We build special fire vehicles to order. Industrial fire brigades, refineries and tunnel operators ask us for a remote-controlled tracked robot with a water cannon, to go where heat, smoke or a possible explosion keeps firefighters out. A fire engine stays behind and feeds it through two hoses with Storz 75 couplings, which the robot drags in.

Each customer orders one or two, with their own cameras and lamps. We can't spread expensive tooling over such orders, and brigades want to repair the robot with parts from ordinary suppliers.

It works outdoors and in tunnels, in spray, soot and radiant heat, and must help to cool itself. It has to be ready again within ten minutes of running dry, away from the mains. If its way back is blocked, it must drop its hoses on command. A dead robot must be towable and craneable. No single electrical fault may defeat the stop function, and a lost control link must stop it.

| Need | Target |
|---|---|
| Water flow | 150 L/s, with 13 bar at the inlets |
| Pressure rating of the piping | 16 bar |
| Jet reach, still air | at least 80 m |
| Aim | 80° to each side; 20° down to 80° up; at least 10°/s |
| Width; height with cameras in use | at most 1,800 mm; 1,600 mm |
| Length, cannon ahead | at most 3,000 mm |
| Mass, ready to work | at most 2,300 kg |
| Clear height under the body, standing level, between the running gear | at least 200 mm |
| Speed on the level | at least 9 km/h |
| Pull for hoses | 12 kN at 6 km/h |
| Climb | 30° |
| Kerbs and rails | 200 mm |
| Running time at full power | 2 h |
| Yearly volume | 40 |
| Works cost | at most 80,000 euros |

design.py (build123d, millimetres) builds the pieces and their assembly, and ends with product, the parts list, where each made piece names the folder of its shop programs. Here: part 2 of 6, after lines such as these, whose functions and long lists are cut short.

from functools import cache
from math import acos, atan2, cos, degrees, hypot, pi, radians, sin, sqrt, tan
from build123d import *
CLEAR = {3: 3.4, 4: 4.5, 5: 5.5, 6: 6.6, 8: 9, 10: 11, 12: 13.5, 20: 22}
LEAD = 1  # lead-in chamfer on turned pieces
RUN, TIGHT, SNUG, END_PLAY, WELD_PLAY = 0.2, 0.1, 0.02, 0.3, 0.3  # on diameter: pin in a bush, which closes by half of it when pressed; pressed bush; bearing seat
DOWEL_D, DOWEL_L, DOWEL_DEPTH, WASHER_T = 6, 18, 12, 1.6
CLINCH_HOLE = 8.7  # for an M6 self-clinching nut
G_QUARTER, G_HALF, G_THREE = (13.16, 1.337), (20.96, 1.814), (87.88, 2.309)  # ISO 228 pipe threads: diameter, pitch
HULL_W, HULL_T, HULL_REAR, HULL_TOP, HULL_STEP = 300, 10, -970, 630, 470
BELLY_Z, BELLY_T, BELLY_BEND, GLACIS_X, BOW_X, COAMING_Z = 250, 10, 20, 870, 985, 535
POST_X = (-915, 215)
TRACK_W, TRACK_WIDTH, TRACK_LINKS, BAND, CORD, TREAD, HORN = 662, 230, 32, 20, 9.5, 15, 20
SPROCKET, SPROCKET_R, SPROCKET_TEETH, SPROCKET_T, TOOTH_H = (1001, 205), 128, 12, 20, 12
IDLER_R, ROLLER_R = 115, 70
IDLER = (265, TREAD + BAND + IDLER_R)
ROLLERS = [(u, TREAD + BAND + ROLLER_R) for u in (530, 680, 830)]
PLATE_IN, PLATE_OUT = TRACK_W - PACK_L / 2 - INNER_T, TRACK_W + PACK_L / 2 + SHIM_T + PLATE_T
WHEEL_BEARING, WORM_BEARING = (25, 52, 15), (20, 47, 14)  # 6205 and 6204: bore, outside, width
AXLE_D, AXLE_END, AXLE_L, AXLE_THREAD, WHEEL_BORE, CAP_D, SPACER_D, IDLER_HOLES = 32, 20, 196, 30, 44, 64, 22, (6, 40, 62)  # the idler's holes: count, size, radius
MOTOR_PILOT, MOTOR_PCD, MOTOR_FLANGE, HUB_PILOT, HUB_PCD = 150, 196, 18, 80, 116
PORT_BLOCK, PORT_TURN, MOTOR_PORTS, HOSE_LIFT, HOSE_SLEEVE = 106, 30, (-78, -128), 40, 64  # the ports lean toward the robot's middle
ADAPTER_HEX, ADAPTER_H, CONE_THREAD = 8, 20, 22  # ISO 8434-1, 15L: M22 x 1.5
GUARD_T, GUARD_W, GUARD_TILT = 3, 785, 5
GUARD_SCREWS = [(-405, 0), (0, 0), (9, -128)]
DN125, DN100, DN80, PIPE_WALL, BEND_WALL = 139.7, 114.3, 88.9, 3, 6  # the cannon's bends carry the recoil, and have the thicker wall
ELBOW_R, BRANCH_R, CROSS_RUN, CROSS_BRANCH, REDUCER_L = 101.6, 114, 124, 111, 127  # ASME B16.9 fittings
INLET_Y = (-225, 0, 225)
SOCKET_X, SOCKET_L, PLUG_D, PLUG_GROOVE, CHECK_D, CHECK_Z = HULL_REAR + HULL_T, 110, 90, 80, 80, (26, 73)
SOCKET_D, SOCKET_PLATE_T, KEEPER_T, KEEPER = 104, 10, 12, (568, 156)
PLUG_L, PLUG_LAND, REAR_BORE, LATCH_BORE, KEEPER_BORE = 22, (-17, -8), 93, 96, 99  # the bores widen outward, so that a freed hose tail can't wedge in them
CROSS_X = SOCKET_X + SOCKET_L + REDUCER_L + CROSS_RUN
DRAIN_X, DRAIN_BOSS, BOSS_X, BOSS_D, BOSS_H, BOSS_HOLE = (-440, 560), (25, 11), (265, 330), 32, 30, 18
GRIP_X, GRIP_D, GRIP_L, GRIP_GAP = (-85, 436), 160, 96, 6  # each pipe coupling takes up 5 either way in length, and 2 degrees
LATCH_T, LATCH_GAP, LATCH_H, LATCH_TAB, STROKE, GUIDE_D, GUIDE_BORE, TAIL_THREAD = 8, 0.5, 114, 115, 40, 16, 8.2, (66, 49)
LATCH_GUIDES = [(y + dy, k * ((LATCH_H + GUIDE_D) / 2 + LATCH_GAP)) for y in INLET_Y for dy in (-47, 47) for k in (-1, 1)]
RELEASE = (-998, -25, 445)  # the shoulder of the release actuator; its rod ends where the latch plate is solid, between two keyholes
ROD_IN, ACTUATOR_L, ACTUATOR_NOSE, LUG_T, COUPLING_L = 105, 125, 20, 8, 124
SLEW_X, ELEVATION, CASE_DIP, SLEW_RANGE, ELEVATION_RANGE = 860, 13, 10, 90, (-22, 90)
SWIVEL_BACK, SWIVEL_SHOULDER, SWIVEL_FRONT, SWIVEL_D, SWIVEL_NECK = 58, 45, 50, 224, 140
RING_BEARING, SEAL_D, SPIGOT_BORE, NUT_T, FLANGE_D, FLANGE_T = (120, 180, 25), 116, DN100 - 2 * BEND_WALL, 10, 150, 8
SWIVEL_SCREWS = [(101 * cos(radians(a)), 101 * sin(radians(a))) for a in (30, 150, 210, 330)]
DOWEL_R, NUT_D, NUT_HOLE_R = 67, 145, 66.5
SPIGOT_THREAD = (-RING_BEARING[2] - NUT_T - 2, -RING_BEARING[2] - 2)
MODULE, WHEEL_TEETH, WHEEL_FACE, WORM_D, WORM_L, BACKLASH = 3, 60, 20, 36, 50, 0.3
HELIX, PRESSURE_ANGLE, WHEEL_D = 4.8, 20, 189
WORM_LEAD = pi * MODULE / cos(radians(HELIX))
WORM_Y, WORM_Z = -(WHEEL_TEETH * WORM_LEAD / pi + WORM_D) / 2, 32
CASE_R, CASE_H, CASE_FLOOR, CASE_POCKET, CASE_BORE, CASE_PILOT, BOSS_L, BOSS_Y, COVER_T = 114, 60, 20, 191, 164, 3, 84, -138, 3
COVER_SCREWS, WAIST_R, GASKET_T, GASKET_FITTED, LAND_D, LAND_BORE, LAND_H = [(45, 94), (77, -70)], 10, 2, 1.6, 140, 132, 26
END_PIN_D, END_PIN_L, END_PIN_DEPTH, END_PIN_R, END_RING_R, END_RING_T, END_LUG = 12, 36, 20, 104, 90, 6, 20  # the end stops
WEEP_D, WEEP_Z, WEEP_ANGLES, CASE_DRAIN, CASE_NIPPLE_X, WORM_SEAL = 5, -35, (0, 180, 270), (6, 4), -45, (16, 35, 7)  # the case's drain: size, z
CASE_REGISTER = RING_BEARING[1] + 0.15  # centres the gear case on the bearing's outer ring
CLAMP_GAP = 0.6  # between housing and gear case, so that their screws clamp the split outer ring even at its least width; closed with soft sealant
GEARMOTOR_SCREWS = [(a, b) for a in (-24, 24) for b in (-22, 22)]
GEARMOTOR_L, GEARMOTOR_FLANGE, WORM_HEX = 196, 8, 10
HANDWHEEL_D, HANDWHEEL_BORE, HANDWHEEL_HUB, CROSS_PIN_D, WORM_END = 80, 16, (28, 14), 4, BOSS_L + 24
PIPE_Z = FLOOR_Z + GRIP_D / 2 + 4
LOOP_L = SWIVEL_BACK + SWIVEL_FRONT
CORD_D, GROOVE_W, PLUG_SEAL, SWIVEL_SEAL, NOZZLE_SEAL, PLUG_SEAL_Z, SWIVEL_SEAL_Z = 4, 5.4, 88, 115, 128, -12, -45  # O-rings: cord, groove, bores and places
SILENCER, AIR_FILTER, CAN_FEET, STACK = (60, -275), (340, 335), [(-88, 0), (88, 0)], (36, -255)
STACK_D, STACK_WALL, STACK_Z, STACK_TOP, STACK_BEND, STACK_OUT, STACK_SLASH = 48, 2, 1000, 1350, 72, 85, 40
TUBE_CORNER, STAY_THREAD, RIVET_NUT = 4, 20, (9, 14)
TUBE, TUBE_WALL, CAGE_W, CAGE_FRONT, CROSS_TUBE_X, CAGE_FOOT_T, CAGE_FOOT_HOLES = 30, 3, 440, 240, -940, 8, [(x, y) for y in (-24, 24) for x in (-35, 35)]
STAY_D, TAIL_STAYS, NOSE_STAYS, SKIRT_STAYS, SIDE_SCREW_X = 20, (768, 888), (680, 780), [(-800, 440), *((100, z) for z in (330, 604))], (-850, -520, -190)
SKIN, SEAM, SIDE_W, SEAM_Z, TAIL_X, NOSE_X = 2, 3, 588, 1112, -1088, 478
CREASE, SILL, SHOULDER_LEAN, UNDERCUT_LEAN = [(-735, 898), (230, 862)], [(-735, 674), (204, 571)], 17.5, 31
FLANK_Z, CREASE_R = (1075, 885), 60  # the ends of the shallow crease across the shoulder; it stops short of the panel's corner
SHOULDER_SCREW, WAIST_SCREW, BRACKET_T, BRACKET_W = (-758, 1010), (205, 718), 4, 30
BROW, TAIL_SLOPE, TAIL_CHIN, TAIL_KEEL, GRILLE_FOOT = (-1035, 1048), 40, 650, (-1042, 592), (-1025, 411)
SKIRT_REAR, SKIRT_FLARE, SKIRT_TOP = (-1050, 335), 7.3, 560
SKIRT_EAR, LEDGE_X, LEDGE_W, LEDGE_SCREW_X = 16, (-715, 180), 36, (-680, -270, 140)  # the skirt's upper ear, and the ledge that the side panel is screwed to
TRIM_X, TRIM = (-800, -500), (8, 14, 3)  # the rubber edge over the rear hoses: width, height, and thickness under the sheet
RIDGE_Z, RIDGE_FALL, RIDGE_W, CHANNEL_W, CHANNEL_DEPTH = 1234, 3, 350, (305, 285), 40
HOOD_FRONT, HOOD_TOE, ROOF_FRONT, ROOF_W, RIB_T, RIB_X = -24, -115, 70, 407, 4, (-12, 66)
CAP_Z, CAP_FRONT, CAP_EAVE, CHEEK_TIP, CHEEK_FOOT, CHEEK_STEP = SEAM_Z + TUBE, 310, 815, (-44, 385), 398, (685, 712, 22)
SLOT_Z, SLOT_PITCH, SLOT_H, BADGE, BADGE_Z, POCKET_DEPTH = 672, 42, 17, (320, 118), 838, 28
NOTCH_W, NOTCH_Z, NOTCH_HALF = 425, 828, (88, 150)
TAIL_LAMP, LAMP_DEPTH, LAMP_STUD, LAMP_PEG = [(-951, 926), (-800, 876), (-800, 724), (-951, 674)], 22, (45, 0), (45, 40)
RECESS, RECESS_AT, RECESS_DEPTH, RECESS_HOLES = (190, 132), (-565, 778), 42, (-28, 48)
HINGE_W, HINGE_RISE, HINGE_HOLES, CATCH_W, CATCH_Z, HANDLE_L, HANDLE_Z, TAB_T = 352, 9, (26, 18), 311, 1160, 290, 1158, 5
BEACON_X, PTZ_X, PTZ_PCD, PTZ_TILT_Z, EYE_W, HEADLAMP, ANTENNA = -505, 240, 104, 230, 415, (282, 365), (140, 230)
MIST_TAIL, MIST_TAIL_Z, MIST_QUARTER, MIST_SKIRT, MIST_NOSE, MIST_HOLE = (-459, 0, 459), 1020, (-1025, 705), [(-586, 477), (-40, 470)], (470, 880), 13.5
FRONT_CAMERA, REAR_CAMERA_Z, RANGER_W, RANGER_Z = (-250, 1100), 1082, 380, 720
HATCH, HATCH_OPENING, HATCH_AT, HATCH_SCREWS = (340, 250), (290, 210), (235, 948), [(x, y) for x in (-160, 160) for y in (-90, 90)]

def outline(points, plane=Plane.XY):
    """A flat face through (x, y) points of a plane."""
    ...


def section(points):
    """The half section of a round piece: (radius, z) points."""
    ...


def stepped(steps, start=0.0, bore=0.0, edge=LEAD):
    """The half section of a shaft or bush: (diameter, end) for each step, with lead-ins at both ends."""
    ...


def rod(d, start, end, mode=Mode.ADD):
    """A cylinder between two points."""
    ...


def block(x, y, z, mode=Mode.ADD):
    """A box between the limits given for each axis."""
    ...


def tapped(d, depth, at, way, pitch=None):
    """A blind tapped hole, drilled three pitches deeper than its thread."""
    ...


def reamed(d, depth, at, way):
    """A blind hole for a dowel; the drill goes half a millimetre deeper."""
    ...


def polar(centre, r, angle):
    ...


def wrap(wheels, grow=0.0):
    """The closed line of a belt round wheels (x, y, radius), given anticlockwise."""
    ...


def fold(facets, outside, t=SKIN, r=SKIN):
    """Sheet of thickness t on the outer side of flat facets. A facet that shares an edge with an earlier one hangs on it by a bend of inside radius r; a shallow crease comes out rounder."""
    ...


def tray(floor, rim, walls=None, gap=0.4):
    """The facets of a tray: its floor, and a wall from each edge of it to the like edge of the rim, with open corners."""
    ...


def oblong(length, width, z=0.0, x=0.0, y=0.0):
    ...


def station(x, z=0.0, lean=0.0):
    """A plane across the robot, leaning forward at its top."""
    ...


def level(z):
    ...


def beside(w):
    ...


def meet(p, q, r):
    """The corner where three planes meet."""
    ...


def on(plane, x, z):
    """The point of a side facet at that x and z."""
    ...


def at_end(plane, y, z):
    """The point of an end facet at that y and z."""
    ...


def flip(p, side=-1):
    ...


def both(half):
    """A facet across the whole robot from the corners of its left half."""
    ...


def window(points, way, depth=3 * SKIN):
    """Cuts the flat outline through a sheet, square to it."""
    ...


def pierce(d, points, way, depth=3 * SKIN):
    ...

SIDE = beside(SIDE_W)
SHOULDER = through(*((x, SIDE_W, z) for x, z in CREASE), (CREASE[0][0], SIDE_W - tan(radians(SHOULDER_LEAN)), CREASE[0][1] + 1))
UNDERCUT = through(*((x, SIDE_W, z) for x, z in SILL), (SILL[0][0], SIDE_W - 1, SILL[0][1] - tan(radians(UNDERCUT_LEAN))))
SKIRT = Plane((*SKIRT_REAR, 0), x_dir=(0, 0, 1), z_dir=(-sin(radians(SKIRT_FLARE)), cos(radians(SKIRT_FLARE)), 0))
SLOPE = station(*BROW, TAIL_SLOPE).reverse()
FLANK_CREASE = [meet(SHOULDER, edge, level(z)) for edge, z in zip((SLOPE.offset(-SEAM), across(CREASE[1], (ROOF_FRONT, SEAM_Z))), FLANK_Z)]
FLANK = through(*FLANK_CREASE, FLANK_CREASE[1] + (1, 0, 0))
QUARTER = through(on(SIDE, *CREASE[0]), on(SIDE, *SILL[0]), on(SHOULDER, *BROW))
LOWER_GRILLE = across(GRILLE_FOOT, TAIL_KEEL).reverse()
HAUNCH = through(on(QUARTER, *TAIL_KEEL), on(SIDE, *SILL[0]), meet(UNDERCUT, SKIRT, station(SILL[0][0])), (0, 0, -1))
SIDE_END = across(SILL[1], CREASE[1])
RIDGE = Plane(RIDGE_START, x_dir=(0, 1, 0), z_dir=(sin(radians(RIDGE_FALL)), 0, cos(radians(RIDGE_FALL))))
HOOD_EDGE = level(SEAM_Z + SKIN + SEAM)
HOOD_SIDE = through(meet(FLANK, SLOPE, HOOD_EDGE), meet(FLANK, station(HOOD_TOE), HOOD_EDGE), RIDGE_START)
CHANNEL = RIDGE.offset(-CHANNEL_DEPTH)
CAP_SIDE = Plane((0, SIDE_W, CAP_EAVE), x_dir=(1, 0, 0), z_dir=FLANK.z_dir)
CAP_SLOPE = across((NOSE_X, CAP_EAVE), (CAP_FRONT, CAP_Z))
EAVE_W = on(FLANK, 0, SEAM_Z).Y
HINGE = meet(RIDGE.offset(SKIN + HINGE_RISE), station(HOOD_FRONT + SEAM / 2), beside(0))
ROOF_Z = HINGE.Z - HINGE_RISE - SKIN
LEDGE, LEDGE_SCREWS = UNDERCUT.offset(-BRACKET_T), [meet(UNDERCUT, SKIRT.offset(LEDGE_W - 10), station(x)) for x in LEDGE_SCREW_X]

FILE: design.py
@cache
def make_track():
    """Steel-cored rubber track 230 x 72 x 32: staggered cleats outside, guide horns and tooth pockets inside."""
    wheels = [(*SPROCKET, SPROCKET_R), (*IDLER, IDLER_R), (*ROLLERS[2], ROLLER_R)]
    cord = wrap(wheels, CORD)
    first = cord.param_at_point((SPROCKET[0] + SPROCKET_R + CORD, SPROCKET[1], 0))

    def link(k):
        """On the cord line: x along the track, z outward."""
        at = (first + k / TRACK_LINKS) % 1
        along = cord.tangent_at(at)
        return Plane(cord.position_at(at), x_dir=along, z_dir=along.cross(Vector(0, 0, 1)))

    half, tip, root = TRACK_WIDTH / 2, BAND - CORD + TREAD, BAND - CORD - 5
    cleat = [(-17, half), (17, half), (14, 60), (26, -6), (0, -6), (-14, 55)]
    horn = [(-15, 2 - CORD), (15, 2 - CORD), (8, -CORD - HORN), (-8, -CORD - HORN)]
    with BuildPart() as track:
        extrude(Face(wrap(wheels, BAND), [wrap(wheels)]), half, both=True)
        lugs = []
        for k in range(TRACK_LINKS):
            for side, shift in ((1, 0), (-1, 0.5)):
                plane = link(k + shift)
                lugs.append(Solid.extrude(outline([(x, side * y) for x, y in cleat], plane.offset(root)), plane.z_dir * (tip - root - 0.05)))
                plane = link(k + 0.5)
                flank = Plane(plane.origin + plane.y_dir * side * 14, x_dir=plane.x_dir, z_dir=-plane.y_dir)
                lugs.append(Solid.extrude(outline(horn, flank), plane.y_dir * side * 16))
        add(lugs)
        extrude(Face(wrap(wheels, BAND + TREAD)), half + 1, both=True, mode=Mode.INTERSECT)
        add([Solid.make_box(32, SPROCKET_T + 4, TOOTH_H + 8, link(k).shift_origin(link(k).from_local_coords((-16, -SPROCKET_T / 2 - 2))).offset(-CORD - 6)) for k in range(TRACK_LINKS)], mode=Mode.SUBTRACT)
    return track.part


@cache
def make_motor_case():
    """Radial-piston wheel motor; z = 0 is its mounting face, y points to its ports. The screw in its cover draws the brake off for towing."""
    nose = TRACK_W - SPROCKET_T / 2 - PLATE_IN - 16
    with BuildPart() as case:
        revolve(section([(0, -153), (64, -153), (80, -141), (80, -100), (84, -98), (84, -60), (80, -58), (80, -MOTOR_FLANGE), (111, -MOTOR_FLANGE), (111, 0), (MOTOR_PILOT / 2, 0),
                         (MOTOR_PILOT / 2, 14), (64, 22), (56, nose), (35.05, nose), (35.05, 0), (0, 0)]), Axis.Z)
        block((-28, 28), (70, PORT_BLOCK), (MOTOR_PORTS[1] - 22, MOTOR_PORTS[0] + 22))
        for z in MOTOR_PORTS:
            rod(G_HALF[0], (0, PORT_BLOCK, z), (0, PORT_BLOCK - 18, z), Mode.SUBTRACT)
        with PolarLocations(MOTOR_PCD / 2, 6):
            Cylinder(CLEAR[12] / 2, 3 * MOTOR_FLANGE, mode=Mode.SUBTRACT)
        with Locations((0, 0, -153)), PolarLocations(50, 6):
            Cylinder(7, 10)
        hexagon(19, -161, -153)
    return case.part


@cache
def make_motor_hub():
    seat = TRACK_W - SPROCKET_T / 2 - PLATE_IN
    with BuildPart() as hub:
        revolve(stepped([(70, seat - 15), (146, seat), (HUB_PILOT, seat + SPROCKET_T + 6)], 0), Axis.Z)
        with Locations((0, 0, seat)), PolarLocations(HUB_PCD / 2, 5):
            Cylinder(6, 32, mode=Mode.SUBTRACT)
    return hub.part


@cache
def make_port_adapter():
    """A straight G1/2 stud with a 24 degree cone; a socket spanner tightens it before the hoses go on."""
    with BuildPart() as adapter:
        revolve(stepped([(G_HALF[0], 0), (CONE_THREAD, ADAPTER_H)], -14, 12), Axis.Z)
        add(nut(G_HALF[0], 27, ADAPTER_HEX))
    return adapter.part


@cache
def make_hose_elbow():
    """Only its swivel nut turns as it is screwed on the adapter; the crimped sleeve points along x."""
    with BuildPart() as fitting:
        hexagon(27, ADAPTER_HEX + 2, ADAPTER_H + 8)
        revolve(stepped([(20, HOSE_LIFT + 10.5)], ADAPTER_H), Axis.Z)
        rod(CONE_THREAD, (0, 0, 0), (0, 0, ADAPTER_H), Mode.SUBTRACT)
        rod(18, (0, 0, HOSE_LIFT), (24, 0, HOSE_LIFT))
        rod(28, (24, 0, HOSE_LIFT), (HOSE_SLEEVE, 0, HOSE_LIFT))
    return fitting.part


@cache
def make_guard_spacer():
    with BuildPart() as spacer:
        revolve(stepped([(SPACER_D, GUARD_W - PLATE_OUT)], 0, CLEAR[10], 0.5), Axis.Z)
    return spacer.part


# ---------------------------------------------------------------- shell
def side_corners():
    """Brow, crease (rear, front), sill (rear, front) and the foot of the undercut (rear, front), clear of the tail by a seam."""
    back, skirt = station(CREASE[0][0] + SEAM), SKIRT.offset(SKIN + SEAM / 2)
    return (meet(SHOULDER, SLOPE.offset(-SEAM), level(BROW[1] + SEAM)), meet(SIDE, SHOULDER, back), on(SIDE, *CREASE[1]),
            meet(SIDE, UNDERCUT, back), on(SIDE, *SILL[1]), meet(UNDERCUT, skirt, back), meet(UNDERCUT, skirt, SIDE_END))


@cache
def make_left_side_panel():
    brow, crease_rear, crease_front, sill_rear, sill_front, foot_rear, foot_front = side_corners()
    top = level(SEAM_Z)
    flange = [on(FLANK, x, SEAM_Z) for x in (CROSS_TUBE_X, HOOD_TOE - 15)]
    with BuildPart() as panel:
        fold([[crease_rear, sill_rear, sill_front, crease_front],
              [brow, crease_rear, crease_front, *FLANK_CREASE[::-1]],
              [*FLANK_CREASE, on(FLANK, ROOF_FRONT, SEAM_Z), meet(FLANK, SLOPE.offset(-SEAM), top)],
              [sill_rear, foot_rear, foot_front, sill_front],
              [*flange, *((p.X, CAGE_W - TUBE / 2 + TUBE_CORNER, SEAM_Z) for p in flange[::-1])]], SIDE.z_dir)
        window([on(SIDE, RECESS_AT[0] + x, RECESS_AT[1] + z) for x, z, _ in oblong(*RECESS)], SIDE.z_dir)
        pierce(CLEAR[6], [(x, CAGE_W, SEAM_Z) for x in SIDE_SCREW_X], (0, 0, 1))
        pierce(CLEAR[6], LEDGE_SCREWS, UNDERCUT.z_dir)
        for facet, screw in ((SHOULDER, SHOULDER_SCREW), (SIDE, WAIST_SCREW)):
            pierce(CLEAR[6], [on(facet, *screw)], facet.z_dir)
    return panel.part


@cache
def make_right_side_panel():
    with BuildPart() as panel:
        add(make_left_side_panel())
        mirror(about=Plane.XZ, mode=Mode.REPLACE)
    return panel.part


@cache
def make_skirt():
    """Screwed to three stays of the hull, it stays on when the side panel comes off. The ear for the upper stay is behind the panel."""
    rear = LOWER_GRILLE.offset(-SEAM)
    top, foot = meet(SKIRT, rear, level(TAIL_KEEL[1])), meet(SKIRT, rear, level(GRILLE_FOOT[1]))
    front, (x, z) = SILL[1][0], SKIRT_STAYS[2]
    ear = [(x + SKIRT_EAR, z + SKIRT_EAR), (x - SKIRT_EAR, z + SKIRT_EAR), (x - 1.5 * SKIRT_EAR, 545)]
    edge = [(TRIM_X[1] + 5, GRILLE_FOOT[1]), (-400, 400), (-215, 268), (45, 235), (235, 240), (345, 300), (NOSE_X, 345), (NOSE_X, CHEEK_FOOT - SEAM), (CHEEK_TIP[0] - 12, CHEEK_TIP[1] - SEAM),
            (front - 7, 508), (front - 3, 545), *ear, (-980, SKIRT_TOP), (-1000, TAIL_KEEL[1])]
    with BuildPart() as skirt:
        fold([[top, foot, *(on(SKIRT, *p) for p in edge)]], SKIRT.z_dir)
        pierce(CLEAR[8], [on(SKIRT, *p) for p in SKIRT_STAYS], SKIRT.z_dir)
        pierce(MIST_HOLE, [on(SKIRT, *p) for p in MIST_SKIRT], SKIRT.z_dir)
    return skirt.part


@cache
def make_skirt_ledge():
    """Welded along the top of the skirt, which it stiffens; the side panel's undercut is screwed up against it."""
    corners = [meet(LEDGE, SKIRT.offset(SKIN + out), station(x)) for out, ends in ((0, LEDGE_X), (LEDGE_W, LEDGE_X[::-1])) for x in ends]
    with BuildPart() as ledge:
        fold([corners], LEDGE.z_dir, BRACKET_T)
        pierce(6, LEDGE_SCREWS, UNDERCUT.z_dir)
    return ledge.part


@cache
def make_edge_trim():
    """Along x; the sheet's edge lies at z = 0."""
    width, height, under = TRIM
    half = (TRIM_X[1] - TRIM_X[0]) / 2
    with BuildPart() as trim:
        block((-half, half), (-width / 2, width / 2), (-under, height - under))
        fillet(trim.edges().filter_by(Axis.X), under - 0.5)
        block((-half, half), (-SKIN / 2, SKIN / 2), (0, height), Mode.SUBTRACT)
    return trim.part


@cache
def make_side_end():
    """Closes the front of a side panel."""
    _, _, crease_front, _, sill_front, _, _ = side_corners()
    inner = SKIRT.offset(SKIN + SEAM / 2)
    with BuildPart() as plate:
        fold([[crease_front, sill_front, meet(SIDE_END, inner, UNDERCUT), meet(SIDE_END, inner, level(CAP_EAVE - 10)), meet(SIDE_END, SIDE.offset(-8), level(CAP_EAVE - 10))]], (1, 0, 0))
    return plate.part


def haunch_corners():
    rear, front, skirt, out = LOWER_GRILLE.offset(-SEAM), station(SILL[0][0] + SEAM / 2), SKIRT.offset(SKIN), QUARTER.offset(-SEAM)
    return [meet(HAUNCH, *edges) for edges in ((out, rear), (out, front), (skirt, front), (skirt, rear))]


@cache
def make_haunch():
    with BuildPart() as plate:
        fold([haunch_corners()], HAUNCH.z_dir)
    return plate.part


@cache
def make_haunch_end():
    tip, _, _, foot = haunch_corners()
    rear = LOWER_GRILLE.offset(-SEAM)
    with BuildPart() as plate:
        fold([[tip, foot, meet(rear, SKIRT.offset(SKIN + 0.3), level(tip.Z))]], rear.z_dir)
    return plate.part


@cache
def make_recess():
    """The pocket for the stop button and the service socket; its rim is at z = -1."""
    with BuildPart() as pocket:
        fold(tray(oblong(RECESS[0] - 10, RECESS[1] - 36, -RECESS_DEPTH, y=8), oblong(*RECESS, -1)), (0, 0, -1))
        pierce(22.5, [(x, 8, -RECESS_DEPTH) for x in RECESS_HOLES], (0, 0, 1))
    return pocket.part


@cache
def make_tail():
    face = station(TAIL_X)
    brow, top = meet(QUARTER, SLOPE, level(BROW[1])), meet(QUARTER, SLOPE, face)
    chin, keel = on(QUARTER, TAIL_X, TAIL_CHIN), on(QUARTER, *TAIL_KEEL)
    notch = [(TAIL_X, w, NOTCH_Z + k * half) for w, k, half in ((top.Y, 1, NOTCH_HALF[1]), (NOTCH_W, 1, NOTCH_HALF[0]), (NOTCH_W, -1, NOTCH_HALF[0]), (top.Y, -1, NOTCH_HALF[1]))]
    width = SKIRT_REAR[1] - SEAM
    with BuildPart() as tail:
        fold([both([top, *notch, chin]), both([brow, top]), both([chin, keel]), both([(TAIL_KEEL[0], width, TAIL_KEEL[1]), (GRILLE_FOOT[0], width, GRILLE_FOOT[1])])], (-1, 0, 0))
        with BuildSketch(face) as slots:
            for row in range(8):
                z, reach = SLOT_Z + row * SLOT_PITCH, 420 if row == 7 else 385
                spans = [(-reach, -BADGE[0] / 2 - 25), (BADGE[0] / 2 + 25, reach)] if row in (3, 4, 5) else [(-reach, reach)]
                for a, b in spans:
                    with Locations(((a + b) / 2, z)):
                        RectangleRounded(b - a, SLOT_H, 3)
            with Locations((0, BADGE_Z)):
                Rectangle(*BADGE)
        extrude(slots.sketch, -SKIN, mode=Mode.SUBTRACT)
        with BuildSketch(Plane(at_end(LOWER_GRILLE, 0, 498), x_dir=(0, 1, 0), z_dir=LOWER_GRILLE.z_dir)) as slots:
            with GridLocations(1, 31, 1, 5):
                RectangleRounded(2 * width - 60, 14, 3)
        extrude(slots.sketch, SKIN, mode=Mode.SUBTRACT)
        pierce(MIST_HOLE, [at_end(SLOPE, y, MIST_TAIL_Z) for y in MIST_TAIL], SLOPE.z_dir)
    return tail.part


@cache
def make_tail_quarter():
    face, (crease, sill) = station(TAIL_X), (on(SIDE, *p) for p in (CREASE[0], SILL[0]))
    notch = [on(QUARTER, x, NOTCH_Z + k * NOTCH_HALF[1]) for x, k in ((TAIL_X, -1), (TAIL_X + POCKET_DEPTH, -1), (TAIL_X + POCKET_DEPTH, 1), (TAIL_X, 1))]
    with BuildPart() as plate:
        fold([[meet(QUARTER, SLOPE, face), on(QUARTER, *BROW), crease, sill, on(QUARTER, *TAIL_KEEL), on(QUARTER, TAIL_X, TAIL_CHIN), *notch]], QUARTER.z_dir)
        window([on(QUARTER, *p) for p in TAIL_LAMP], QUARTER.z_dir)
        pierce(MIST_HOLE, [on(QUARTER, *MIST_QUARTER)], QUARTER.z_dir)
    return plate.part


@cache
def make_tail_pocket():
    """Backs a notch of the tail: x runs outward from the notch's inner edge, and the rim is at z = 0."""
    reach = on(QUARTER, TAIL_X, 0).Y - NOTCH_W - 1.5
    shape = [(reach, NOTCH_HALF[1]), (0, NOTCH_HALF[0]), (0, -NOTCH_HALF[0]), (reach, -NOTCH_HALF[1])]
    with BuildPart() as pocket:
        fold(tray([(*p, -POCKET_DEPTH) for p in shape], [(*p, 0) for p in shape], (0, 1, 2)), (0, 0, -1))
        with BuildSketch(level(-POCKET_DEPTH)) as vents:
            with Locations((68, 0)), GridLocations(30, 24, 2, 8):
                SlotOverall(16, 9, rotation=90)
            with Locations([(CAGE_W - NOTCH_W, z - NOTCH_Z) for z in TAIL_STAYS]):
                Circle(CLEAR[6] / 2)
        extrude(vents.sketch, -SKIN, mode=Mode.SUBTRACT)
    return pocket.part


@cache
def make_badge_recess():
    with BuildPart() as pocket:
        fold(tray(oblong(*BADGE, -22), oblong(*BADGE)), (0, 0, -1))
    return pocket.part


def tail_lamp_shape(inset=0.0):
    """The lamp window about its own middle, x forward along the quarter panel."""
    (rear, top), (front, high), (_, low), (_, bottom) = TAIL_LAMP
    half = (on(QUARTER, front, 0) - on(QUARTER, rear, 0)).length / 2 - inset
    return [(x, k * (h / 2 - inset)) for x, k, h in ((-half, 1, top - bottom), (half, 1, high - low), (half, -1, high - low), (-half, -1, top - bottom))]


@cache
def make_lamp_recess():
    floor, rim = ([(*p, z) for p in tail_lamp_shape()] for z in (-LAMP_DEPTH, 0))
    with BuildPart() as pocket:
        fold([*tray(floor, rim, (0, 1, 2)), tray(floor, rim, (3,), gap=13)[1]], (0, 0, -1))  # the rear wall stops short of its sharp corners
        pierce(12.5, [(*LAMP_STUD, -LAMP_DEPTH)], (0, 0, 1))
        pierce(6.3, [(*LAMP_PEG, -LAMP_DEPTH)], (0, 0, 1))
    return pocket.part


@cache
def make_brow():
    """The fixed strip between tail and hood."""
    edge = zip((SHOULDER, SHOULDER, FLANK), (BROW[1] + SEAM, FLANK_Z[0], SEAM_Z + SKIN))
    with BuildPart() as plate:
        fold([both([meet(SLOPE, facet.offset(-0.5), level(z)) for facet, z in edge])], SLOPE.z_dir)
        pierce(16.5, [at_end(SLOPE, 0, REAR_CAMERA_Z)], SLOPE.z_dir)
    return plate.part


def hood_section(plane, toe=None):
    """The left half of the hood where a plane cuts it: lower edge, ridge, lip and foot of the channel."""
    return [meet(HOOD_SIDE, HOOD_EDGE, toe or plane), meet(HOOD_SIDE, RIDGE, plane), meet(RIDGE, beside(CHANNEL_W[0]), plane), meet(CHANNEL, beside(CHANNEL_W[1]), plane)]


def hinge_leaves(way):
    """The places of both hinges' leaves on the hood (way -1) or the roof (way 1)."""
    return [Location(HINGE + (0, side * HINGE_W, 0), (0, RIDGE_FALL * (way < 0), 0)) for side in (1, -1)]


def hinge_screws(way, above=0.0):
    """The places of their screws, that far above the inside of the skin."""
    return [leaf * Pos(way * HINGE_HOLES[0], k * HINGE_HOLES[1], above - HINGE_RISE - SKIN) for leaf in hinge_leaves(way) for k in (-1, 1)]


PTZ_SCREWS = [polar((PTZ_X, 0), PTZ_PCD / 2, a) for a in (135, 225, 45, 315)]  # the first two pass through the lifting bar


@cache
def make_hood():
    """The floor of the channel between the hood's two wings."""
    edge = CHANNEL_W[1] - SKIN * CHANNEL_DEPTH / hypot(CHANNEL_DEPTH, CHANNEL_W[0] - CHANNEL_W[1])
    with BuildPart() as hood:
        fold([both([meet(CHANNEL, beside(edge), end) for end in (SLOPE, station(HOOD_FRONT))])], (0, 0, 1))
        pierce(16.5, [meet(CHANNEL, station(BEACON_X), beside(0))], RIDGE.z_dir)
    return hood.part


@cache
def make_left_hood_wing():
    rear, front = hood_section(SLOPE), hood_section(station(HOOD_FRONT), station(HOOD_TOE))
    with BuildPart() as wing:
        fold([[rear[k], front[k], front[k + 1], rear[k + 1]] for k in (1, 2, 0)], (0, 0, 1))
        pierce(CLINCH_HOLE, [at.position for at in hinge_screws(-1)[:2]], RIDGE.z_dir)
    return wing.part


@cache
def make_right_hood_wing():
    with BuildPart() as wing:
        add(make_left_hood_wing())
        mirror(about=Plane.XZ, mode=Mode.REPLACE)
    return wing.part


@cache
def make_hood_end():
    with BuildPart() as plate:
        fold([both(hood_section(SLOPE))], SLOPE.z_dir)
        pierce(22.5, [at_end(SLOPE, y, CATCH_Z) for y in (-CATCH_W, CATCH_W)], SLOPE.z_dir)
        pierce(CLEAR[6], [at_end(SLOPE, y, HANDLE_Z) for y in (-HANDLE_L / 2, HANDLE_L / 2)], SLOPE.z_dir)
    return plate.part


@cache
def make_roof():
    rear, low = HOOD_FRONT + SEAM, HOOD_EDGE.origin.Z
    top = [(rear, ROOF_W, ROOF_Z), (ROOF_FRONT, ROOF_W, ROOF_Z)]
    side = [*top, (ROOF_FRONT, EAVE_W, low), (HOOD_TOE + 2 * SEAM, EAVE_W, low)]
    with BuildPart() as roof:
        fold([both(top), side, [flip(p) for p in side]], (0, 0, 1))
        pierce(STACK_D + 10, [(*STACK, ROOF_Z)], (0, 0, 1))
        pierce(CLINCH_HOLE, [at.position for at in hinge_screws(1)], (0, 0, 1))
    return roof.part


@cache
def make_roof_rib():
    """Stands on both rails of the cage, under the roof."""
    low = HOOD_EDGE.origin.Z
    half = [(ROOF_W - 2, ROOF_Z), (EAVE_W - 18, low + 10), (EAVE_W - 18, SEAM_Z), (CAGE_W - 30, SEAM_Z), (CAGE_W - 50, CAP_Z)]
    with BuildPart() as rib:
        extrude(outline([*half, *((-y, z) for y, z in half[::-1])]), RIB_T / 2, both=True)
    return rib.part


def cheek_section(plane):
    """The left cheek where a plane cuts it: below the step, above it, and under the cap's eave."""
    low, high, back = CHEEK_STEP
    return [meet(p, plane, level(z)) for p, z in ((SKIRT, low), (SKIRT.offset(-back), high), (SKIRT.offset(-back), CAP_EAVE - 10))]


@cache
def make_nose_cap():
    rear, front = (on(CAP_SIDE, x, CAP_Z) for x in (ROOF_FRONT + SEAM, CAP_FRONT))
    side = [rear, front, meet(CAP_SIDE, CAP_SLOPE, level(CAP_EAVE)), on(CAP_SIDE, CREASE[1][0] - 5, CAP_EAVE + 35), on(CAP_SIDE, ROOF_FRONT + SEAM, CAP_Z - 70)]
    with BuildPart() as cap:
        fold([both([rear, front]), side, [flip(p) for p in side]], (0, 0, 1))
        for k in (1, -1):
            with BuildSketch(Plane(flip(on(CAP_SIDE, 255, 1005), k), x_dir=(1, 0, 0), z_dir=flip(CAP_SIDE.z_dir, k))) as vents:
                with Locations([(row * 32 + n * 24 - 60, k * row * 52) for row in range(3) for n in range(6)]):
                    SlotOverall(30, 10, rotation=k * 60)
            extrude(vents.sketch, SKIN, mode=Mode.SUBTRACT)
        up = (0, 0, 1)
        pierce(CLEAR[20], [(POST_X[1], y, CAP_Z) for y in (-EYE_W, EYE_W)], up)
        pierce(12.5, [(HEADLAMP[0], y, CAP_Z) for y in (-HEADLAMP[1], HEADLAMP[1])] + [(*ANTENNA, CAP_Z)], up)
        pierce(CLEAR[6], [(*p, CAP_Z) for p in PTZ_SCREWS], up)
        pierce(24, [(PTZ_X + 20, 0, CAP_Z)], up)
    return cap.part


@cache
def make_nose():
    slope = [meet(CAP_SIDE.offset(-0.4), CAP_SLOPE, level(z)) for z in (CAP_Z, CAP_EAVE)]
    step = cheek_section(station(NOSE_X))
    face = [(NOSE_X, step[2].Y, CAP_EAVE), step[1], step[0], on(SKIRT, NOSE_X, CHEEK_FOOT), (NOSE_X, HULL_W + SEAM, CHEEK_FOOT), (NOSE_X, HULL_W + SEAM, COAMING_Z + SEAM)]
    with BuildPart() as nose:
        fold([both(slope), both(face)], CAP_SLOPE.z_dir)
        for k in (1, -1):
            hatch = Plane(at_end(CAP_SLOPE, k * HATCH_AT[0], HATCH_AT[1]), x_dir=(0, 1, 0), z_dir=CAP_SLOPE.z_dir)
            with BuildSketch(hatch):
                RectangleRounded(*HATCH_OPENING, 20)
                with Locations(HATCH_SCREWS):
                    Circle(CLINCH_HOLE / 2)
            extrude(amount=SKIN, mode=Mode.SUBTRACT)
        with BuildSketch(station(NOSE_X, 690)), GridLocations(170, 30, 3, 7):
            SlotOverall(140, 14)
        extrude(amount=SKIN, mode=Mode.SUBTRACT)
        pierce(16.5, [at_end(CAP_SLOPE, *FRONT_CAMERA)], CAP_SLOPE.z_dir)
        pierce(MIST_HOLE, [at_end(CAP_SLOPE, k * MIST_NOSE[0], MIST_NOSE[1]) for k in (1, -1)], CAP_SLOPE.z_dir)
        pierce(CLEAR[6], [(NOSE_X, y, z) for y in (-CAGE_W, CAGE_W) for z in NOSE_STAYS], (1, 0, 0))
        pierce(16.5, [(NOSE_X, y, RANGER_Z) for y in (-RANGER_W, RANGER_W)], (1, 0, 0))
    return nose.part

@cache
def make_nose_hatch():
    """The left one uncovers the air filter, the right one the oil filter. Only the inboard half has vents, so that no water falls on the air filter."""
    with BuildPart() as hatch:
        with BuildSketch():
            RectangleRounded(*HATCH, 15)
            with Locations(HATCH_SCREWS):
                Circle(CLEAR[6] / 2, mode=Mode.SUBTRACT)
            with Locations((-75, 0)), GridLocations(1, 36, 1, 5):
                SlotOverall(120, 14, mode=Mode.SUBTRACT)
        extrude(amount=SKIN)
    return hatch.part


@cache
def make_left_cheek():
    rear, front = cheek_section(SIDE_END.offset(SKIN + SEAM)), cheek_section(station(NOSE_X - 0.1))
    lower = [rear[0], meet(SKIRT, SIDE_END.offset(SKIN + SEAM), level(506)), on(SKIRT, *CHEEK_TIP), on(SKIRT, NOSE_X - 0.1, CHEEK_FOOT), front[0]]
    with BuildPart() as cheek:
        fold([lower, *([rear[k], front[k], front[k + 1], rear[k + 1]] for k in (0, 1))], SKIRT.z_dir)
    return cheek.part


@cache
def make_right_cheek():
    with BuildPart() as cheek:
        add(make_left_cheek())
        mirror(about=Plane.XZ, mode=Mode.REPLACE)
    return cheek.part


@cache
def make_left_guard():
    """About its upper front screw, with its inner face at y = 0."""
    rows = [(-640, -35, 0, 46), (-640, -48, 12, 62), (-622, -133, -12, 122), (-622, -150, -228, 122)]  # rear and front end, y, z of each fold
    strips = [[(a[0], a[2], a[3]), (a[1], a[2], a[3]), (b[1], b[2], b[3]), (b[0], b[2], b[3])] for a, b in zip(rows, rows[1:])]
    side = [(-640, 46), (-652, 36), (-635, 15), (-420, -18), (-175, -182), (50, -155), (55, -12), (-35, 46)]
    lip = [(-622, -24, 122), (-622, -228, 122), (-640, -228, 98), (-640, -24, 98)]
    with BuildPart() as guard:
        fold([[(x, 0, z) for x, z in side], *strips, lip], (0, 1, 0), GUARD_T, GUARD_T)
        for vent in ([(-176, -98), (-146, -98), (-108, -133), (-136, -133)], [(-122, -95), (-70, -95), (-90, -128)], [(-44, -95), (-66, -128), (-24, -124)], [(-24, -88), (16, -84), (-4, -110)]):
            window([(x, 0, z) for x, z in vent], (0, 1, 0))
        pierce(CLEAR[10], [(x, 0, z) for x, z in GUARD_SCREWS], (0, 1, 0))
    return guard.part


@cache
def make_right_guard():
    with BuildPart() as guard:
        add(make_left_guard())
        mirror(about=Plane.XZ, mode=Mode.REPLACE)
    return guard.part


# ---------------------------------------------------------------- water main
def seal_groove(r, floor, z):
    """The corners of an O-ring's groove in a half section, with z rising."""
    return [(r, z - GROOVE_W / 2), (floor, z - GROOVE_W / 2), (floor, z + GROOVE_W / 2), (r, z + GROOVE_W / 2)]


def pipe(d, length, wall=PIPE_WALL):
    with BuildPart() as tube:
        with BuildSketch():
            Circle(d / 2)
            Circle(d / 2 - wall, mode=Mode.SUBTRACT)
        extrude(amount=length)
    return tube.part


@cache
def elbow(d, r, angle, wall):
    """A butt-weld bend that starts up z from the origin and turns toward +x."""
    with BuildPart() as bend:
        with BuildSketch():
            Circle(d / 2)
            Circle(d / 2 - wall, mode=Mode.SUBTRACT)
        revolve(axis=Axis((r, 0, 0), (0, 1, 0)), revolution_arc=angle)
    return bend.part


@cache
def reducer(small):
    with BuildPart() as cone:
        line = [(DN125 / 2, 0), (DN125 / 2, 20), (small / 2, REDUCER_L - 20), (small / 2, REDUCER_L)]
        revolve(section([*line, *((r - PIPE_WALL, z) for r, z in line[::-1])]), Axis.Z)
    return cone.part


# The inlets hang on the rear plate and the riser on the deck; the main pipe floats between their stubs in two couplings
MAIN_START, MAIN_END = CROSS_X + CROSS_RUN, SLEW_X - ELBOW_R - REDUCER_L
REAR_STUB, MAIN_PIPE, FRONT_STUB = zip((MAIN_START, *(x + GRIP_GAP / 2 for x in GRIP_X)), (*(x - GRIP_GAP / 2 for x in GRIP_X), MAIN_END))


def main_length(span, bosses):
    """A length of the main between two x, with a hole toward its own +x for each boss."""
    with BuildPart() as main:
        add(pipe(DN125, span[1] - span[0]))
        for x in bosses:
            rod(BOSS_HOLE, (0, 0, x - span[0]), (DN125, 0, x - span[0]), Mode.SUBTRACT)
    return main.part


@cache
def make_main_pipe():
    return main_length(MAIN_PIPE, BOSS_X)


@cache
def make_rear_stub():
    return main_length(REAR_STUB, DRAIN_X[:1])


@cache
def make_front_stub():
    return main_length(FRONT_STUB, DRAIN_X[1:])


@cache
def make_pipe_coupling():
    """Two screws draw its casing round a rubber sleeve and two toothed rings, which hold the plain pipe ends against the pressure."""
    with BuildPart() as coupling:
        revolve(stepped([(GRIP_D, GRIP_L / 2)], -GRIP_L / 2, DN125, 3), Axis.Z)
        lock = GRIP_D / 2 + 4
        for k in (1, -1):
            rod(20, (lock, k * 24, -40), (lock, k * 24, 40))
            rod(10, (lock + 2, -38, k * 22), (lock + 2, 32, k * 22))
            rod(16, (lock + 2, 32, k * 22), (lock + 2, 43, k * 22))
    return coupling.part


@cache
def make_inlet_pipe():
    return pipe(DN80, CROSS_X - BRANCH_R - SOCKET_X - SOCKET_L)


@cache
def make_loop_pipe():
    return pipe(DN100, LOOP_L, BEND_WALL)


@cache
def make_cross():
    with BuildPart() as cross:
        for wall, mode in ((0, Mode.ADD), (2 * PIPE_WALL, Mode.SUBTRACT)):
            rod(DN125 - wall, (-CROSS_RUN, 0, 0), (CROSS_RUN, 0, 0), mode)
            rod(DN80 - wall, (0, -CROSS_BRANCH, 0), (0, CROSS_BRANCH, 0), mode)
    return cross.part


@cache
def make_drain_boss():
    """Set into the pipe's underside, flush with its bore, and welded all round on the bench; its G1/4 thread takes a drain valve. In a tank's top it takes the level sender or a plug."""
    d, height = DRAIN_BOSS
    with BuildPart() as boss:
        revolve(stepped([(BOSS_HOLE - WELD_PLAY, 0), (d, height)], -PIPE_WALL, G_QUARTER[0], 0.4), Axis.Z)
    return boss.part


@cache
def make_pipe_boss():
    """A G1/2 socket for the mist valve and for the pressure sensor."""
    with BuildPart() as boss:
        revolve(stepped([(BOSS_D, BOSS_H)], 0, G_HALF[0]), Axis.Z)
    return boss.part


@cache
def make_inlet_socket():
    """Takes a hose tail at z = 0 and seals it with an O-ring, which stays in the socket; a check valve sits in the M80 x 2 thread behind it."""
    with BuildPart() as socket:
        revolve(section([(PLUG_D / 2 + 1.5, 0), (SOCKET_D / 2 - LEAD, 0), (SOCKET_D / 2, LEAD), (SOCKET_D / 2, SOCKET_L - 14), (DN80 / 2, SOCKET_L - 4), (DN80 / 2, SOCKET_L), (36, SOCKET_L), (36, CHECK_Z[1]), (CHECK_D / 2 + 0.3, CHECK_Z[1]),
                         (CHECK_D / 2 + 0.3, CHECK_Z[1] - 4), (CHECK_D / 2, CHECK_Z[1] - 4), (CHECK_D / 2, CHECK_Z[0]), (PLUG_D / 2, CHECK_Z[0]),
                         *seal_groove(PLUG_D / 2, PLUG_SEAL / 2 + CORD_D, -PLUG_SEAL_Z)[::-1], (PLUG_D / 2, 4)]), Axis.Z)
    return socket.part


@cache
def make_check_valve():
    """A cartridge with two flaps, drawn open."""
    with BuildPart() as valve:
        revolve(stepped([(CHECK_D, CHECK_Z[1])], CHECK_Z[0] + 2, 70), Axis.Z)
        block((-3, 3), (-37, 37), (CHECK_Z[0] + 8, CHECK_Z[1] - 2))
    return valve.part


def inlet_plate(bore, screw, t):
    """Four screws round each inlet tie the keeper to the socket plate, so that the water's thrust on a hose tail, 10 kN at 16 bar, stays between them."""
    with BuildPart() as plate:
        with BuildSketch():
            RectangleRounded(*KEEPER, 10)
            for d, places in ((bore, [(y, 0) for y in INLET_Y]), (screw, LATCH_GUIDES)):
                with Locations(places):
                    Circle(d / 2, mode=Mode.SUBTRACT)
        extrude(amount=t)
    return plate.part


@cache
def make_socket_plate():
    return inlet_plate(SOCKET_D + WELD_PLAY, 8, SOCKET_PLATE_T)


@cache
def make_keeper():
    return inlet_plate(KEEPER_BORE, CLEAR[8], KEEPER_T)


LATCH_ROOM = LATCH_T + 2 * LATCH_GAP  # between the rear plate and the keeper


@cache
def make_hose_tail():
    """Plugs into a socket (z below 0); the latch plate lies in its groove; its G3 thread takes a Storz 75 head.
    It bears on one short land in the socket and one in the keeper, and is free of both once the hose has drawn it 13 out."""
    r, heel, (front, rear), (tip, root) = PLUG_D / 2 - 0.15, KEEPER_BORE / 2 - 0.5, PLUG_LAND, TAIL_THREAD
    groove, back, collar = HULL_T - 0.5, HULL_T + LATCH_ROOM + 1, HULL_T + LATCH_ROOM + KEEPER_T + 0.2
    with BuildPart() as tail:
        revolve(section([(35, 1 - PLUG_L), (36, -PLUG_L), (r - 2, -PLUG_L), (r, front), (r, rear), (r - 1.5, rear + 5), (r, rear + 10), (r, groove), (PLUG_GROOVE / 2, groove), (PLUG_GROOVE / 2, back),
                         (heel - LEAD, back), (heel, back + LEAD), (heel, collar), (51, collar), (52, collar + 1), (52, 43), (51, 44), (41.5, 44), (41.5, root), (G_THREE[0] / 2, root), (G_THREE[0] / 2, tip - 2),
                         (G_THREE[0] / 2 - 2, tip), (36, tip), (35, tip - 1)]), Axis.Z)
    return tail.part


def storz_head():
    with BuildPart() as head:
        revolve(section([(G_THREE[0] / 2, 0), (50, 0), (50, 18), (56, 24), (56, 44), (35, 44), (35, 22), (G_THREE[0] / 2, 22)]), Axis.Z)
        with Locations((0, 0, 24)), PolarLocations(53, 4, 45):
            Box(12, 10, 36)
    return head.part


@cache
def make_hose_coupling():
    """A Storz head, and the hose's half locked to it."""
    with BuildPart() as coupling:
        add(storz_head())
        revolve(section([(35, 44), (55, 44), (55, 62), (48, 68), (48, 80), (51, 80), (51, 90), (47, 90), (47, 102), (50, 102), (50, 112), (44, 112), (44, COUPLING_L), (35, COUPLING_L)]), Axis.Z)
    return coupling.part


@cache
def make_blank_cap():
    with BuildPart() as cap:
        add(storz_head())
        revolve(section([(0, 44), (55, 44), (55, 58), (44, 66), (14, 70), (14, 80), (0, 80)]), Axis.Z)
    return cap.part


@cache
def make_latch_plate():
    """Drawn in (y, z) about the middle inlet, locked; one stroke toward +y brings the wide ends of its keyholes over the plugs.
    The controller lets it move only at rest and once the water is off: pressure and drag clamp it to the keeper."""
    with BuildPart() as plate:
        with BuildSketch():
            with Locations((-STROKE / 2 - 3, 0)):
                RectangleRounded(2 * INLET_Y[2] + 170, LATCH_H, 15)
            with Locations((RELEASE[1] + ROD_IN + LUG_T / 2, 0)):
                Rectangle(30, LATCH_TAB, align=(Align.CENTER, Align.MIN))
            for y in INLET_Y:
                with Locations((y - STROKE / 2, 0)):
                    SlotCenterToCenter(STROKE, PLUG_GROOVE + 0.6, mode=Mode.SUBTRACT)
                with Locations((y - STROKE, 0)):
                    Circle(LATCH_BORE / 2, mode=Mode.SUBTRACT)
        extrude(amount=LATCH_T)
    return plate.part


@cache
def make_latch_guide():
    """Spaces the keeper; the latch plate's edge runs on it."""
    with BuildPart() as guide:
        revolve(stepped([(GUIDE_D, LATCH_ROOM)], 0, GUIDE_BORE, 0.4), Axis.Z)
    return guide.part


@cache
def make_actuator_lug():
    """Stands on the rear plate; the actuator's M20 nose screws through it into a lock nut."""
    with BuildPart() as lug:
        with BuildSketch():
            Rectangle(HULL_REAR - RELEASE[0], 40, align=(Align.MIN, Align.CENTER))
            Circle(20)
            Circle(10, mode=Mode.SUBTRACT)
        extrude(amount=LUG_T)
    return lug.part


@cache
def make_latch_ear():
    """Welded to the rear face of the latch plate's tab, 3 above the keeper."""
    edge, drop = HULL_REAR - LATCH_GAP - LATCH_T - RELEASE[0], RELEASE[2] - PIPE_Z - KEEPER[1] / 2 - 3
    with BuildPart() as ear:
        with BuildSketch():
            Polygon((edge, -drop), (edge, 14), (-8, 14), (-14, 8), (-14, -8), (edge - 16, -drop), align=None)
            Circle(CLEAR[8] / 2, mode=Mode.SUBTRACT)
        extrude(amount=LUG_T)
    return ear.part


@cache
def make_actuator_case():
    """24 V screw actuator, whose screw locks itself; z = 0 is the shoulder of its M20 x 1.5 nose."""
    with BuildPart() as case:
        revolve(section([(0, -ACTUATOR_L), (15, -ACTUATOR_L), (18, 3 - ACTUATOR_L), (18, 0), (10, 0), (10, ACTUATOR_NOSE), (7.05, ACTUATOR_NOSE), (7.05, -20), (12.05, -20), (12.05, -30 - STROKE), (0, -30 - STROKE)]), Axis.Z)
    return case.part


@cache
def make_actuator_rod():
    """Drawn run in."""
    with BuildPart() as ram:
        revolve(stepped([(24, -20 - STROKE), (14, ROD_IN)], -30 - STROKE), Axis.Z)
        tapped(8, 16, (0, 0, ROD_IN), (0, 0, -1))
    return ram.part


# ---------------------------------------------------------------- swivel and worm drive, the same for slew and elevation
@cache
def make_swivel_housing():
    """What passes the water seal runs out of the weep holes before it reaches the bearing, which is greased through the groove in its outer ring."""
    _, seat, deep = RING_BEARING
    seal, rim, neck, room, top = SEAL_D / 2 + 0.15, SWIVEL_D / 2, SWIVEL_NECK / 2, deep + NUT_T + 3, -CASE_PILOT - CLAMP_GAP
    with BuildPart() as housing:
        revolve(section([(SPIGOT_BORE / 2, -SWIVEL_BACK), (neck - LEAD, -SWIVEL_BACK), (neck, LEAD - SWIVEL_BACK), (neck, -SWIVEL_SHOULDER), (rim - 2, -SWIVEL_SHOULDER), (rim, 2 - SWIVEL_SHOULDER),
                         (rim, top - LEAD), (rim - LEAD, top), (seat / 2 + LEAD, top), (seat / 2, top - LEAD), (seat / 2, -deep), (80, -deep), (80, -room), (seal + LEAD, -room), (seal, -room - LEAD),
                         *seal_groove(seal, SWIVEL_SEAL / 2 + CORD_D, SWIVEL_SEAL_Z)[::-1], (seal, -52), (SPIGOT_BORE / 2, -52)]), Axis.Z)
        with Locations(SWIVEL_SCREWS):
            Cylinder(CLEAR[10] / 2, 2 * SWIVEL_BACK, mode=Mode.SUBTRACT)
        for a in WEEP_ANGLES:
            rod(WEEP_D, (0, 0, WEEP_Z), (*polar((0, 0), SWIVEL_D, a), WEEP_Z), Mode.SUBTRACT)
        tapped(6, 9, (0, rim, -deep / 2), (0, -1, 0))
        rod(5, (0, rim, -deep / 2), (0, 0, -deep / 2), Mode.SUBTRACT)
    return housing.part


@cache
def make_spigot():
    """Seal land, M120 x 2 thread with its relief, seat for bearing and worm wheel, and the flange that the next elbow is welded to."""
    seat, _, deep = RING_BEARING
    with BuildPart() as spigot:
        revolve(stepped([(SEAL_D, SPIGOT_THREAD[0]), (seat, SPIGOT_THREAD[1]), (seat - 3, 2 - deep), (seat + SNUG / 2, SWIVEL_FRONT - FLANGE_T), (FLANGE_D, SWIVEL_FRONT)], -51, SPIGOT_BORE), Axis.Z)
        with Locations((0, 0, SWIVEL_FRONT)), PolarLocations(DOWEL_R, 2, 90):
            Hole((DOWEL_D - SNUG) / 2, FLANGE_T)
    return spigot.part


NUT_SPANNER, NUT_LOCKS = ([polar((0, 0), NUT_HOLE_R, a) for a in angles] for angles in ((45, 135, 225, 315), (90, 270)))


@cache
def make_ring_nut():
    """Drawn up with a pin spanner, and locked by two set screws against the bearing."""
    with BuildPart() as nut:
        revolve(stepped([(NUT_D, NUT_T)], 0, RING_BEARING[0], 0.5), Axis.Z)
        for d, places in ((6, NUT_SPANNER), (5, NUT_LOCKS)):
            pierce(d, [(*p, 0) for p in places], (0, 0, 1), NUT_T)
    return nut.part


WHEEL_TOP, WHEEL_R = SWIVEL_FRONT - FLANGE_T, WHEEL_TEETH * WORM_LEAD / pi / 2


def wheel_blank():
    """Its rim is hollowed round the worm."""
    with BuildPart() as blank:
        bore, hub, low, rim = RING_BEARING[0] / 2 + SNUG, 73, WHEEL_TOP - WHEEL_FACE, WHEEL_D / 2
        with BuildSketch(Plane.XZ):
            Polygon((bore + LEAD, 0), (hub - LEAD, 0), (hub, LEAD), (hub, low), (rim, low), (rim, WHEEL_TOP), (bore + LEAD, WHEEL_TOP), (bore, WHEEL_TOP - LEAD), (bore, LEAD), align=None)
            with Locations((-WORM_Y, WORM_Z)):
                Circle(WORM_D / 2 - MODULE, mode=Mode.SUBTRACT)
        revolve(axis=Axis.Z)
    return blank.part


def wheel_flank(side, depth, z):
    """The point of the gap on +x that the worm's flank touches as it rolls through: on that side, by its point that lies depth inside the pitch line, z from the wheel's middle."""
    reach, advance = WORM_D / 2 + depth, WORM_LEAD / 2 / pi
    r = hypot(reach, z)
    along = side * (WORM_LEAD / 2 - worm_gap(r) + BACKLASH / 2) + advance * atan2(z, reach)
    slope = -side * tan(radians(PRESSURE_ANGLE)) * reach / r - advance * z / r ** 2
    touch = -depth / slope  # there the flank's normal passes through the pitch point
    return Vector(WHEEL_R - depth, touch, WORM_Z + z).rotate(Axis.Z, degrees((along - touch) / WHEEL_R))


def wheel_gap(z):
    """The gap between two teeth, z from the wheel's middle: for each side the corner of its root, and three points of its flank from there outward."""
    tip, root = (sqrt(r ** 2 - z ** 2) - WORM_D / 2 for r in (WORM_TIP, WORM_TIP + MODULE / 4))
    flanks = [[wheel_flank(side, depth, z) for depth in (tip, (tip - 1.4 * MODULE) / 2, -1.4 * MODULE)] for side in (1, -1)]
    return [[Vector(WHEEL_R - root, flank[0].Y, flank[0].Z), *flank] for flank in flanks]


@cache
def make_worm_wheel():
    """Throated: its flanks wrap the worm and bear across the whole face, with 300 MPa on one tooth at the rated torque and 380 at the peak."""
    with BuildPart() as gap:
        outlines = [Wire([Edge.make_line(a[0], a[1]), Edge.make_three_point_arc(*a[1:]), Edge.make_line(a[3], b[3]), Edge.make_three_point_arc(*b[:0:-1]), Edge.make_line(b[1], b[0]), Edge.make_line(b[0], a[0])])
                    for a, b in (wheel_gap(k * (WHEEL_FACE + 1) / 4) for k in range(-2, 3))]
        loft([Face(wire) for wire in outlines])
    with BuildPart() as gear:
        add(wheel_blank())
        with PolarLocations(0, WHEEL_TEETH, 180 / WHEEL_TEETH):
            add(gap.part, mode=Mode.SUBTRACT)
        for k in (1, -1):
            reamed(DOWEL_D + 0.05, DOWEL_DEPTH, (0, k * DOWEL_R, WHEEL_TOP), (0, 0, -1))
    return gear.part


WORM_TIP, WORM_ROOT, CROSS_PIN_Z = WORM_D / 2 + MODULE, WORM_D / 2 - 1.25 * MODULE, HANDWHEEL_HUB[1] / 2 - WORM_END


def worm_gap(r):
    """Half the width of the worm's groove at that radius."""
    return WORM_LEAD / 4 + (r - WORM_D / 2) * tan(radians(PRESSURE_ANGLE))


def worm_blank(to_grind=0.0):
    seat, shoulder = WORM_BEARING[0] + SNUG / 2 + to_grind, BOSS_L - WORM_BEARING[2]
    with BuildPart() as blank:
        revolve(stepped([(HANDWHEEL_BORE - 0.05, -BOSS_L), (seat, -shoulder), (26, -WORM_L / 2), (2 * WORM_TIP, WORM_L / 2), (26, shoulder), (seat, BOSS_L - 1)], -WORM_END), Axis.Z)
    return blank.part


@cache
def make_worm():
    """Single start, right hand. The gearmotor's hexagon drives its +z end; the handwheel is pinned to the other."""
    with BuildPart() as worm:
        add(worm_blank())
        gap = section([(WORM_ROOT, -worm_gap(WORM_ROOT)), (WORM_TIP + 1, -worm_gap(WORM_TIP + 1)), (WORM_TIP + 1, worm_gap(WORM_TIP + 1)), (WORM_ROOT, worm_gap(WORM_ROOT))])
        turn = Solid.sweep(gap, Edge.make_helix(WORM_LEAD, WORM_LEAD, WORM_D / 2), is_frenet=True)
        for k in range(-4, 4):
            add(Pos(0, 0, k * WORM_LEAD) * turn, mode=Mode.SUBTRACT, clean=False)
        with BuildSketch(level(BOSS_L - 1)):
            RegularPolygon(WORM_HEX / 2 + 0.03, 6, major_radius=False)
        extrude(amount=-14, mode=Mode.SUBTRACT)
        rod(WORM_HEX + 0.1, (0, 0, BOSS_L), (0, 0, BOSS_L - 20), Mode.SUBTRACT)
        pierce(CROSS_PIN_D - SNUG, [(0, 0, CROSS_PIN_Z)], (0, 1, 0), HANDWHEEL_BORE)
    return worm.part


def case_outline():
    with BuildSketch() as shape:
        Circle(CASE_R)
        Polygon((-BOSS_L, BOSS_Y), (BOSS_L, BOSS_Y), (BOSS_L, 0), (-BOSS_L, 0), align=None)
        fillet([v for v in shape.vertices() if abs(abs(v.X) - BOSS_L) < 0.1 and v.Y > BOSS_Y + 1], WAIST_R)
        fillet([v for v in shape.vertices() if v.Y < BOSS_Y + 1], 1)
    return shape.sketch


@cache
def make_gear_case():
    seat = WORM_BEARING[1]
    with BuildPart() as case:
        extrude(case_outline(), CASE_H)
        extrude(case_outline(), -CASE_PILOT)
        pilot = CASE_REGISTER / 2
        revolve(section([(0, -CASE_PILOT), (pilot + LEAD, -CASE_PILOT), (pilot, LEAD - CASE_PILOT), (pilot, 0), (CASE_BORE / 2, 0), (CASE_BORE / 2, CASE_FLOOR), (CASE_POCKET / 2, CASE_FLOOR),
                         (CASE_POCKET / 2, CASE_H), (0, CASE_H)]), Axis.Z, mode=Mode.SUBTRACT)
        rod(seat, (-BOSS_L, WORM_Y, WORM_Z), (BOSS_L, WORM_Y, WORM_Z), Mode.SUBTRACT)
        for k in (1, -1):
            add(Solid.make_cone(seat / 2 + 0.5, seat / 2, 0.5, Plane((k * BOSS_L, WORM_Y, WORM_Z), z_dir=(-k, 0, 0))), mode=Mode.SUBTRACT)
            for y, z in GEARMOTOR_SCREWS:
                tapped(5, 12, (k * BOSS_L, WORM_Y + y, WORM_Z + z), (-k, 0, 0))
            for x, y in COVER_SCREWS:
                tapped(5, 11, (k * x, y, CASE_H), (0, 0, -1))
        for x, y in SWIVEL_SCREWS:
            tapped(10, 21, (x, y, -CASE_PILOT), (0, 0, 1))
        reamed(END_PIN_D - SNUG, END_PIN_DEPTH, (0, END_PIN_R, CASE_H), (0, 0, -1))
        tapped(6, 12, (CASE_NIPPLE_X, BOSS_Y, WORM_Z), (0, 1, 0))
        rod(CASE_DRAIN[0], (0, BOSS_Y, CASE_DRAIN[1]), (0, 0, CASE_DRAIN[1]), Mode.SUBTRACT)  # lets out water and spent grease
    return case.part


def case_lid(bore, pin):
    with BuildSketch() as shape:
        add(case_outline())
        Circle(bore / 2, mode=Mode.SUBTRACT)
        with Locations([(k * x, y) for k in (1, -1) for x, y in COVER_SCREWS]):
            Circle(CLEAR[5] / 2, mode=Mode.SUBTRACT)
        with Locations((0, END_PIN_R)):
            Circle(pin / 2, mode=Mode.SUBTRACT)
    return shape.sketch


@cache
def make_case_cover():
    """One of two halves that close round the seal land."""
    with BuildPart() as cover:
        extrude(case_lid(LAND_D + 6, END_PIN_D + 1), COVER_T / 2, both=True)
        split(bisect_by=Plane.YZ.offset(0.25))
    return cover.part


@cache
def make_case_gasket():
    """In one piece, it seals the cover and the joint between its halves; its inner edge wipes the seal land."""
    with BuildPart() as gasket:
        extrude(case_lid(LAND_D - 0.8, END_PIN_D), GASKET_T)
    return gasket.part


@cache
def make_seal_land():
    """Hangs on the elbow while that is welded to the spigot, and is then seal welded to the flange."""
    with BuildPart() as land:
        revolve(stepped([(LAND_D, LAND_H)], 0, LAND_BORE, 0.5), Axis.Z)
    return land.part


def end_stop(turns):
    """Welded on the seal land; its two lugs meet the pin in the gear case when the spigot has made either turn."""
    with BuildPart() as stop:
        with BuildSketch():
            Circle(END_RING_R)
            for turn, side in zip(turns, (1, -1)):
                with Locations(Rot(0, 0, 90 - turn) * Pos(END_PIN_R + END_PIN_D / 2, side * (END_PIN_D + END_LUG) / 2)):
                    Rectangle(2 * END_LUG, END_LUG, align=(Align.MAX, Align.CENTER))
            Circle((LAND_D + WELD_PLAY) / 2, mode=Mode.SUBTRACT)
        extrude(amount=END_RING_T)
    return stop.part


@cache
def make_slew_stop():
    return end_stop((-SLEW_RANGE, SLEW_RANGE))


@cache
def make_elevation_stop():
    return end_stop([a + CASE_DIP for a in ELEVATION_RANGE])


def gearmotor_flange(bore):
    with BuildSketch() as flange:
        RectangleRounded(58, 54, 5)
        Circle(bore / 2, mode=Mode.SUBTRACT)
        with Locations(GEARMOTOR_SCREWS):
            Circle(CLEAR[5] / 2, mode=Mode.SUBTRACT)
    return flange.sketch


@cache
def make_worm_cap(to_bore=0.0):
    """Holds the worm's bearing, and the lip seal on its end."""
    with BuildPart() as cap:
        extrude(gearmotor_flange(WORM_SEAL[1] - to_bore), GEARMOTOR_FLANGE)
        if not to_bore:
            chamfer(cap.edges().filter_by(GeomType.CIRCLE).group_by(Axis.Z)[-1].sort_by(SortBy.RADIUS)[-1], 0.5)
    return cap.part


@cache
def make_gearmotor_case():
    with BuildPart() as case:
        extrude(gearmotor_flange(36), GEARMOTOR_FLANGE)
        revolve(section([(0, 30), (8.05, 30), (8.05, 3), (26, 3), (26, 62), (27, 62), (27, 165), (25, 165), (25, GEARMOTOR_L - 6), (20, GEARMOTOR_L), (0, GEARMOTOR_L)]), Axis.Z)
    return case.part


@cache
def make_gearmotor_shaft():
    with BuildPart() as shaft:
        rod(16, (0, 0, 0), (0, 0, 30))
        with BuildSketch():
            RegularPolygon(WORM_HEX / 2, 6, major_radius=False)
        extrude(amount=-13)
    return shaft.part
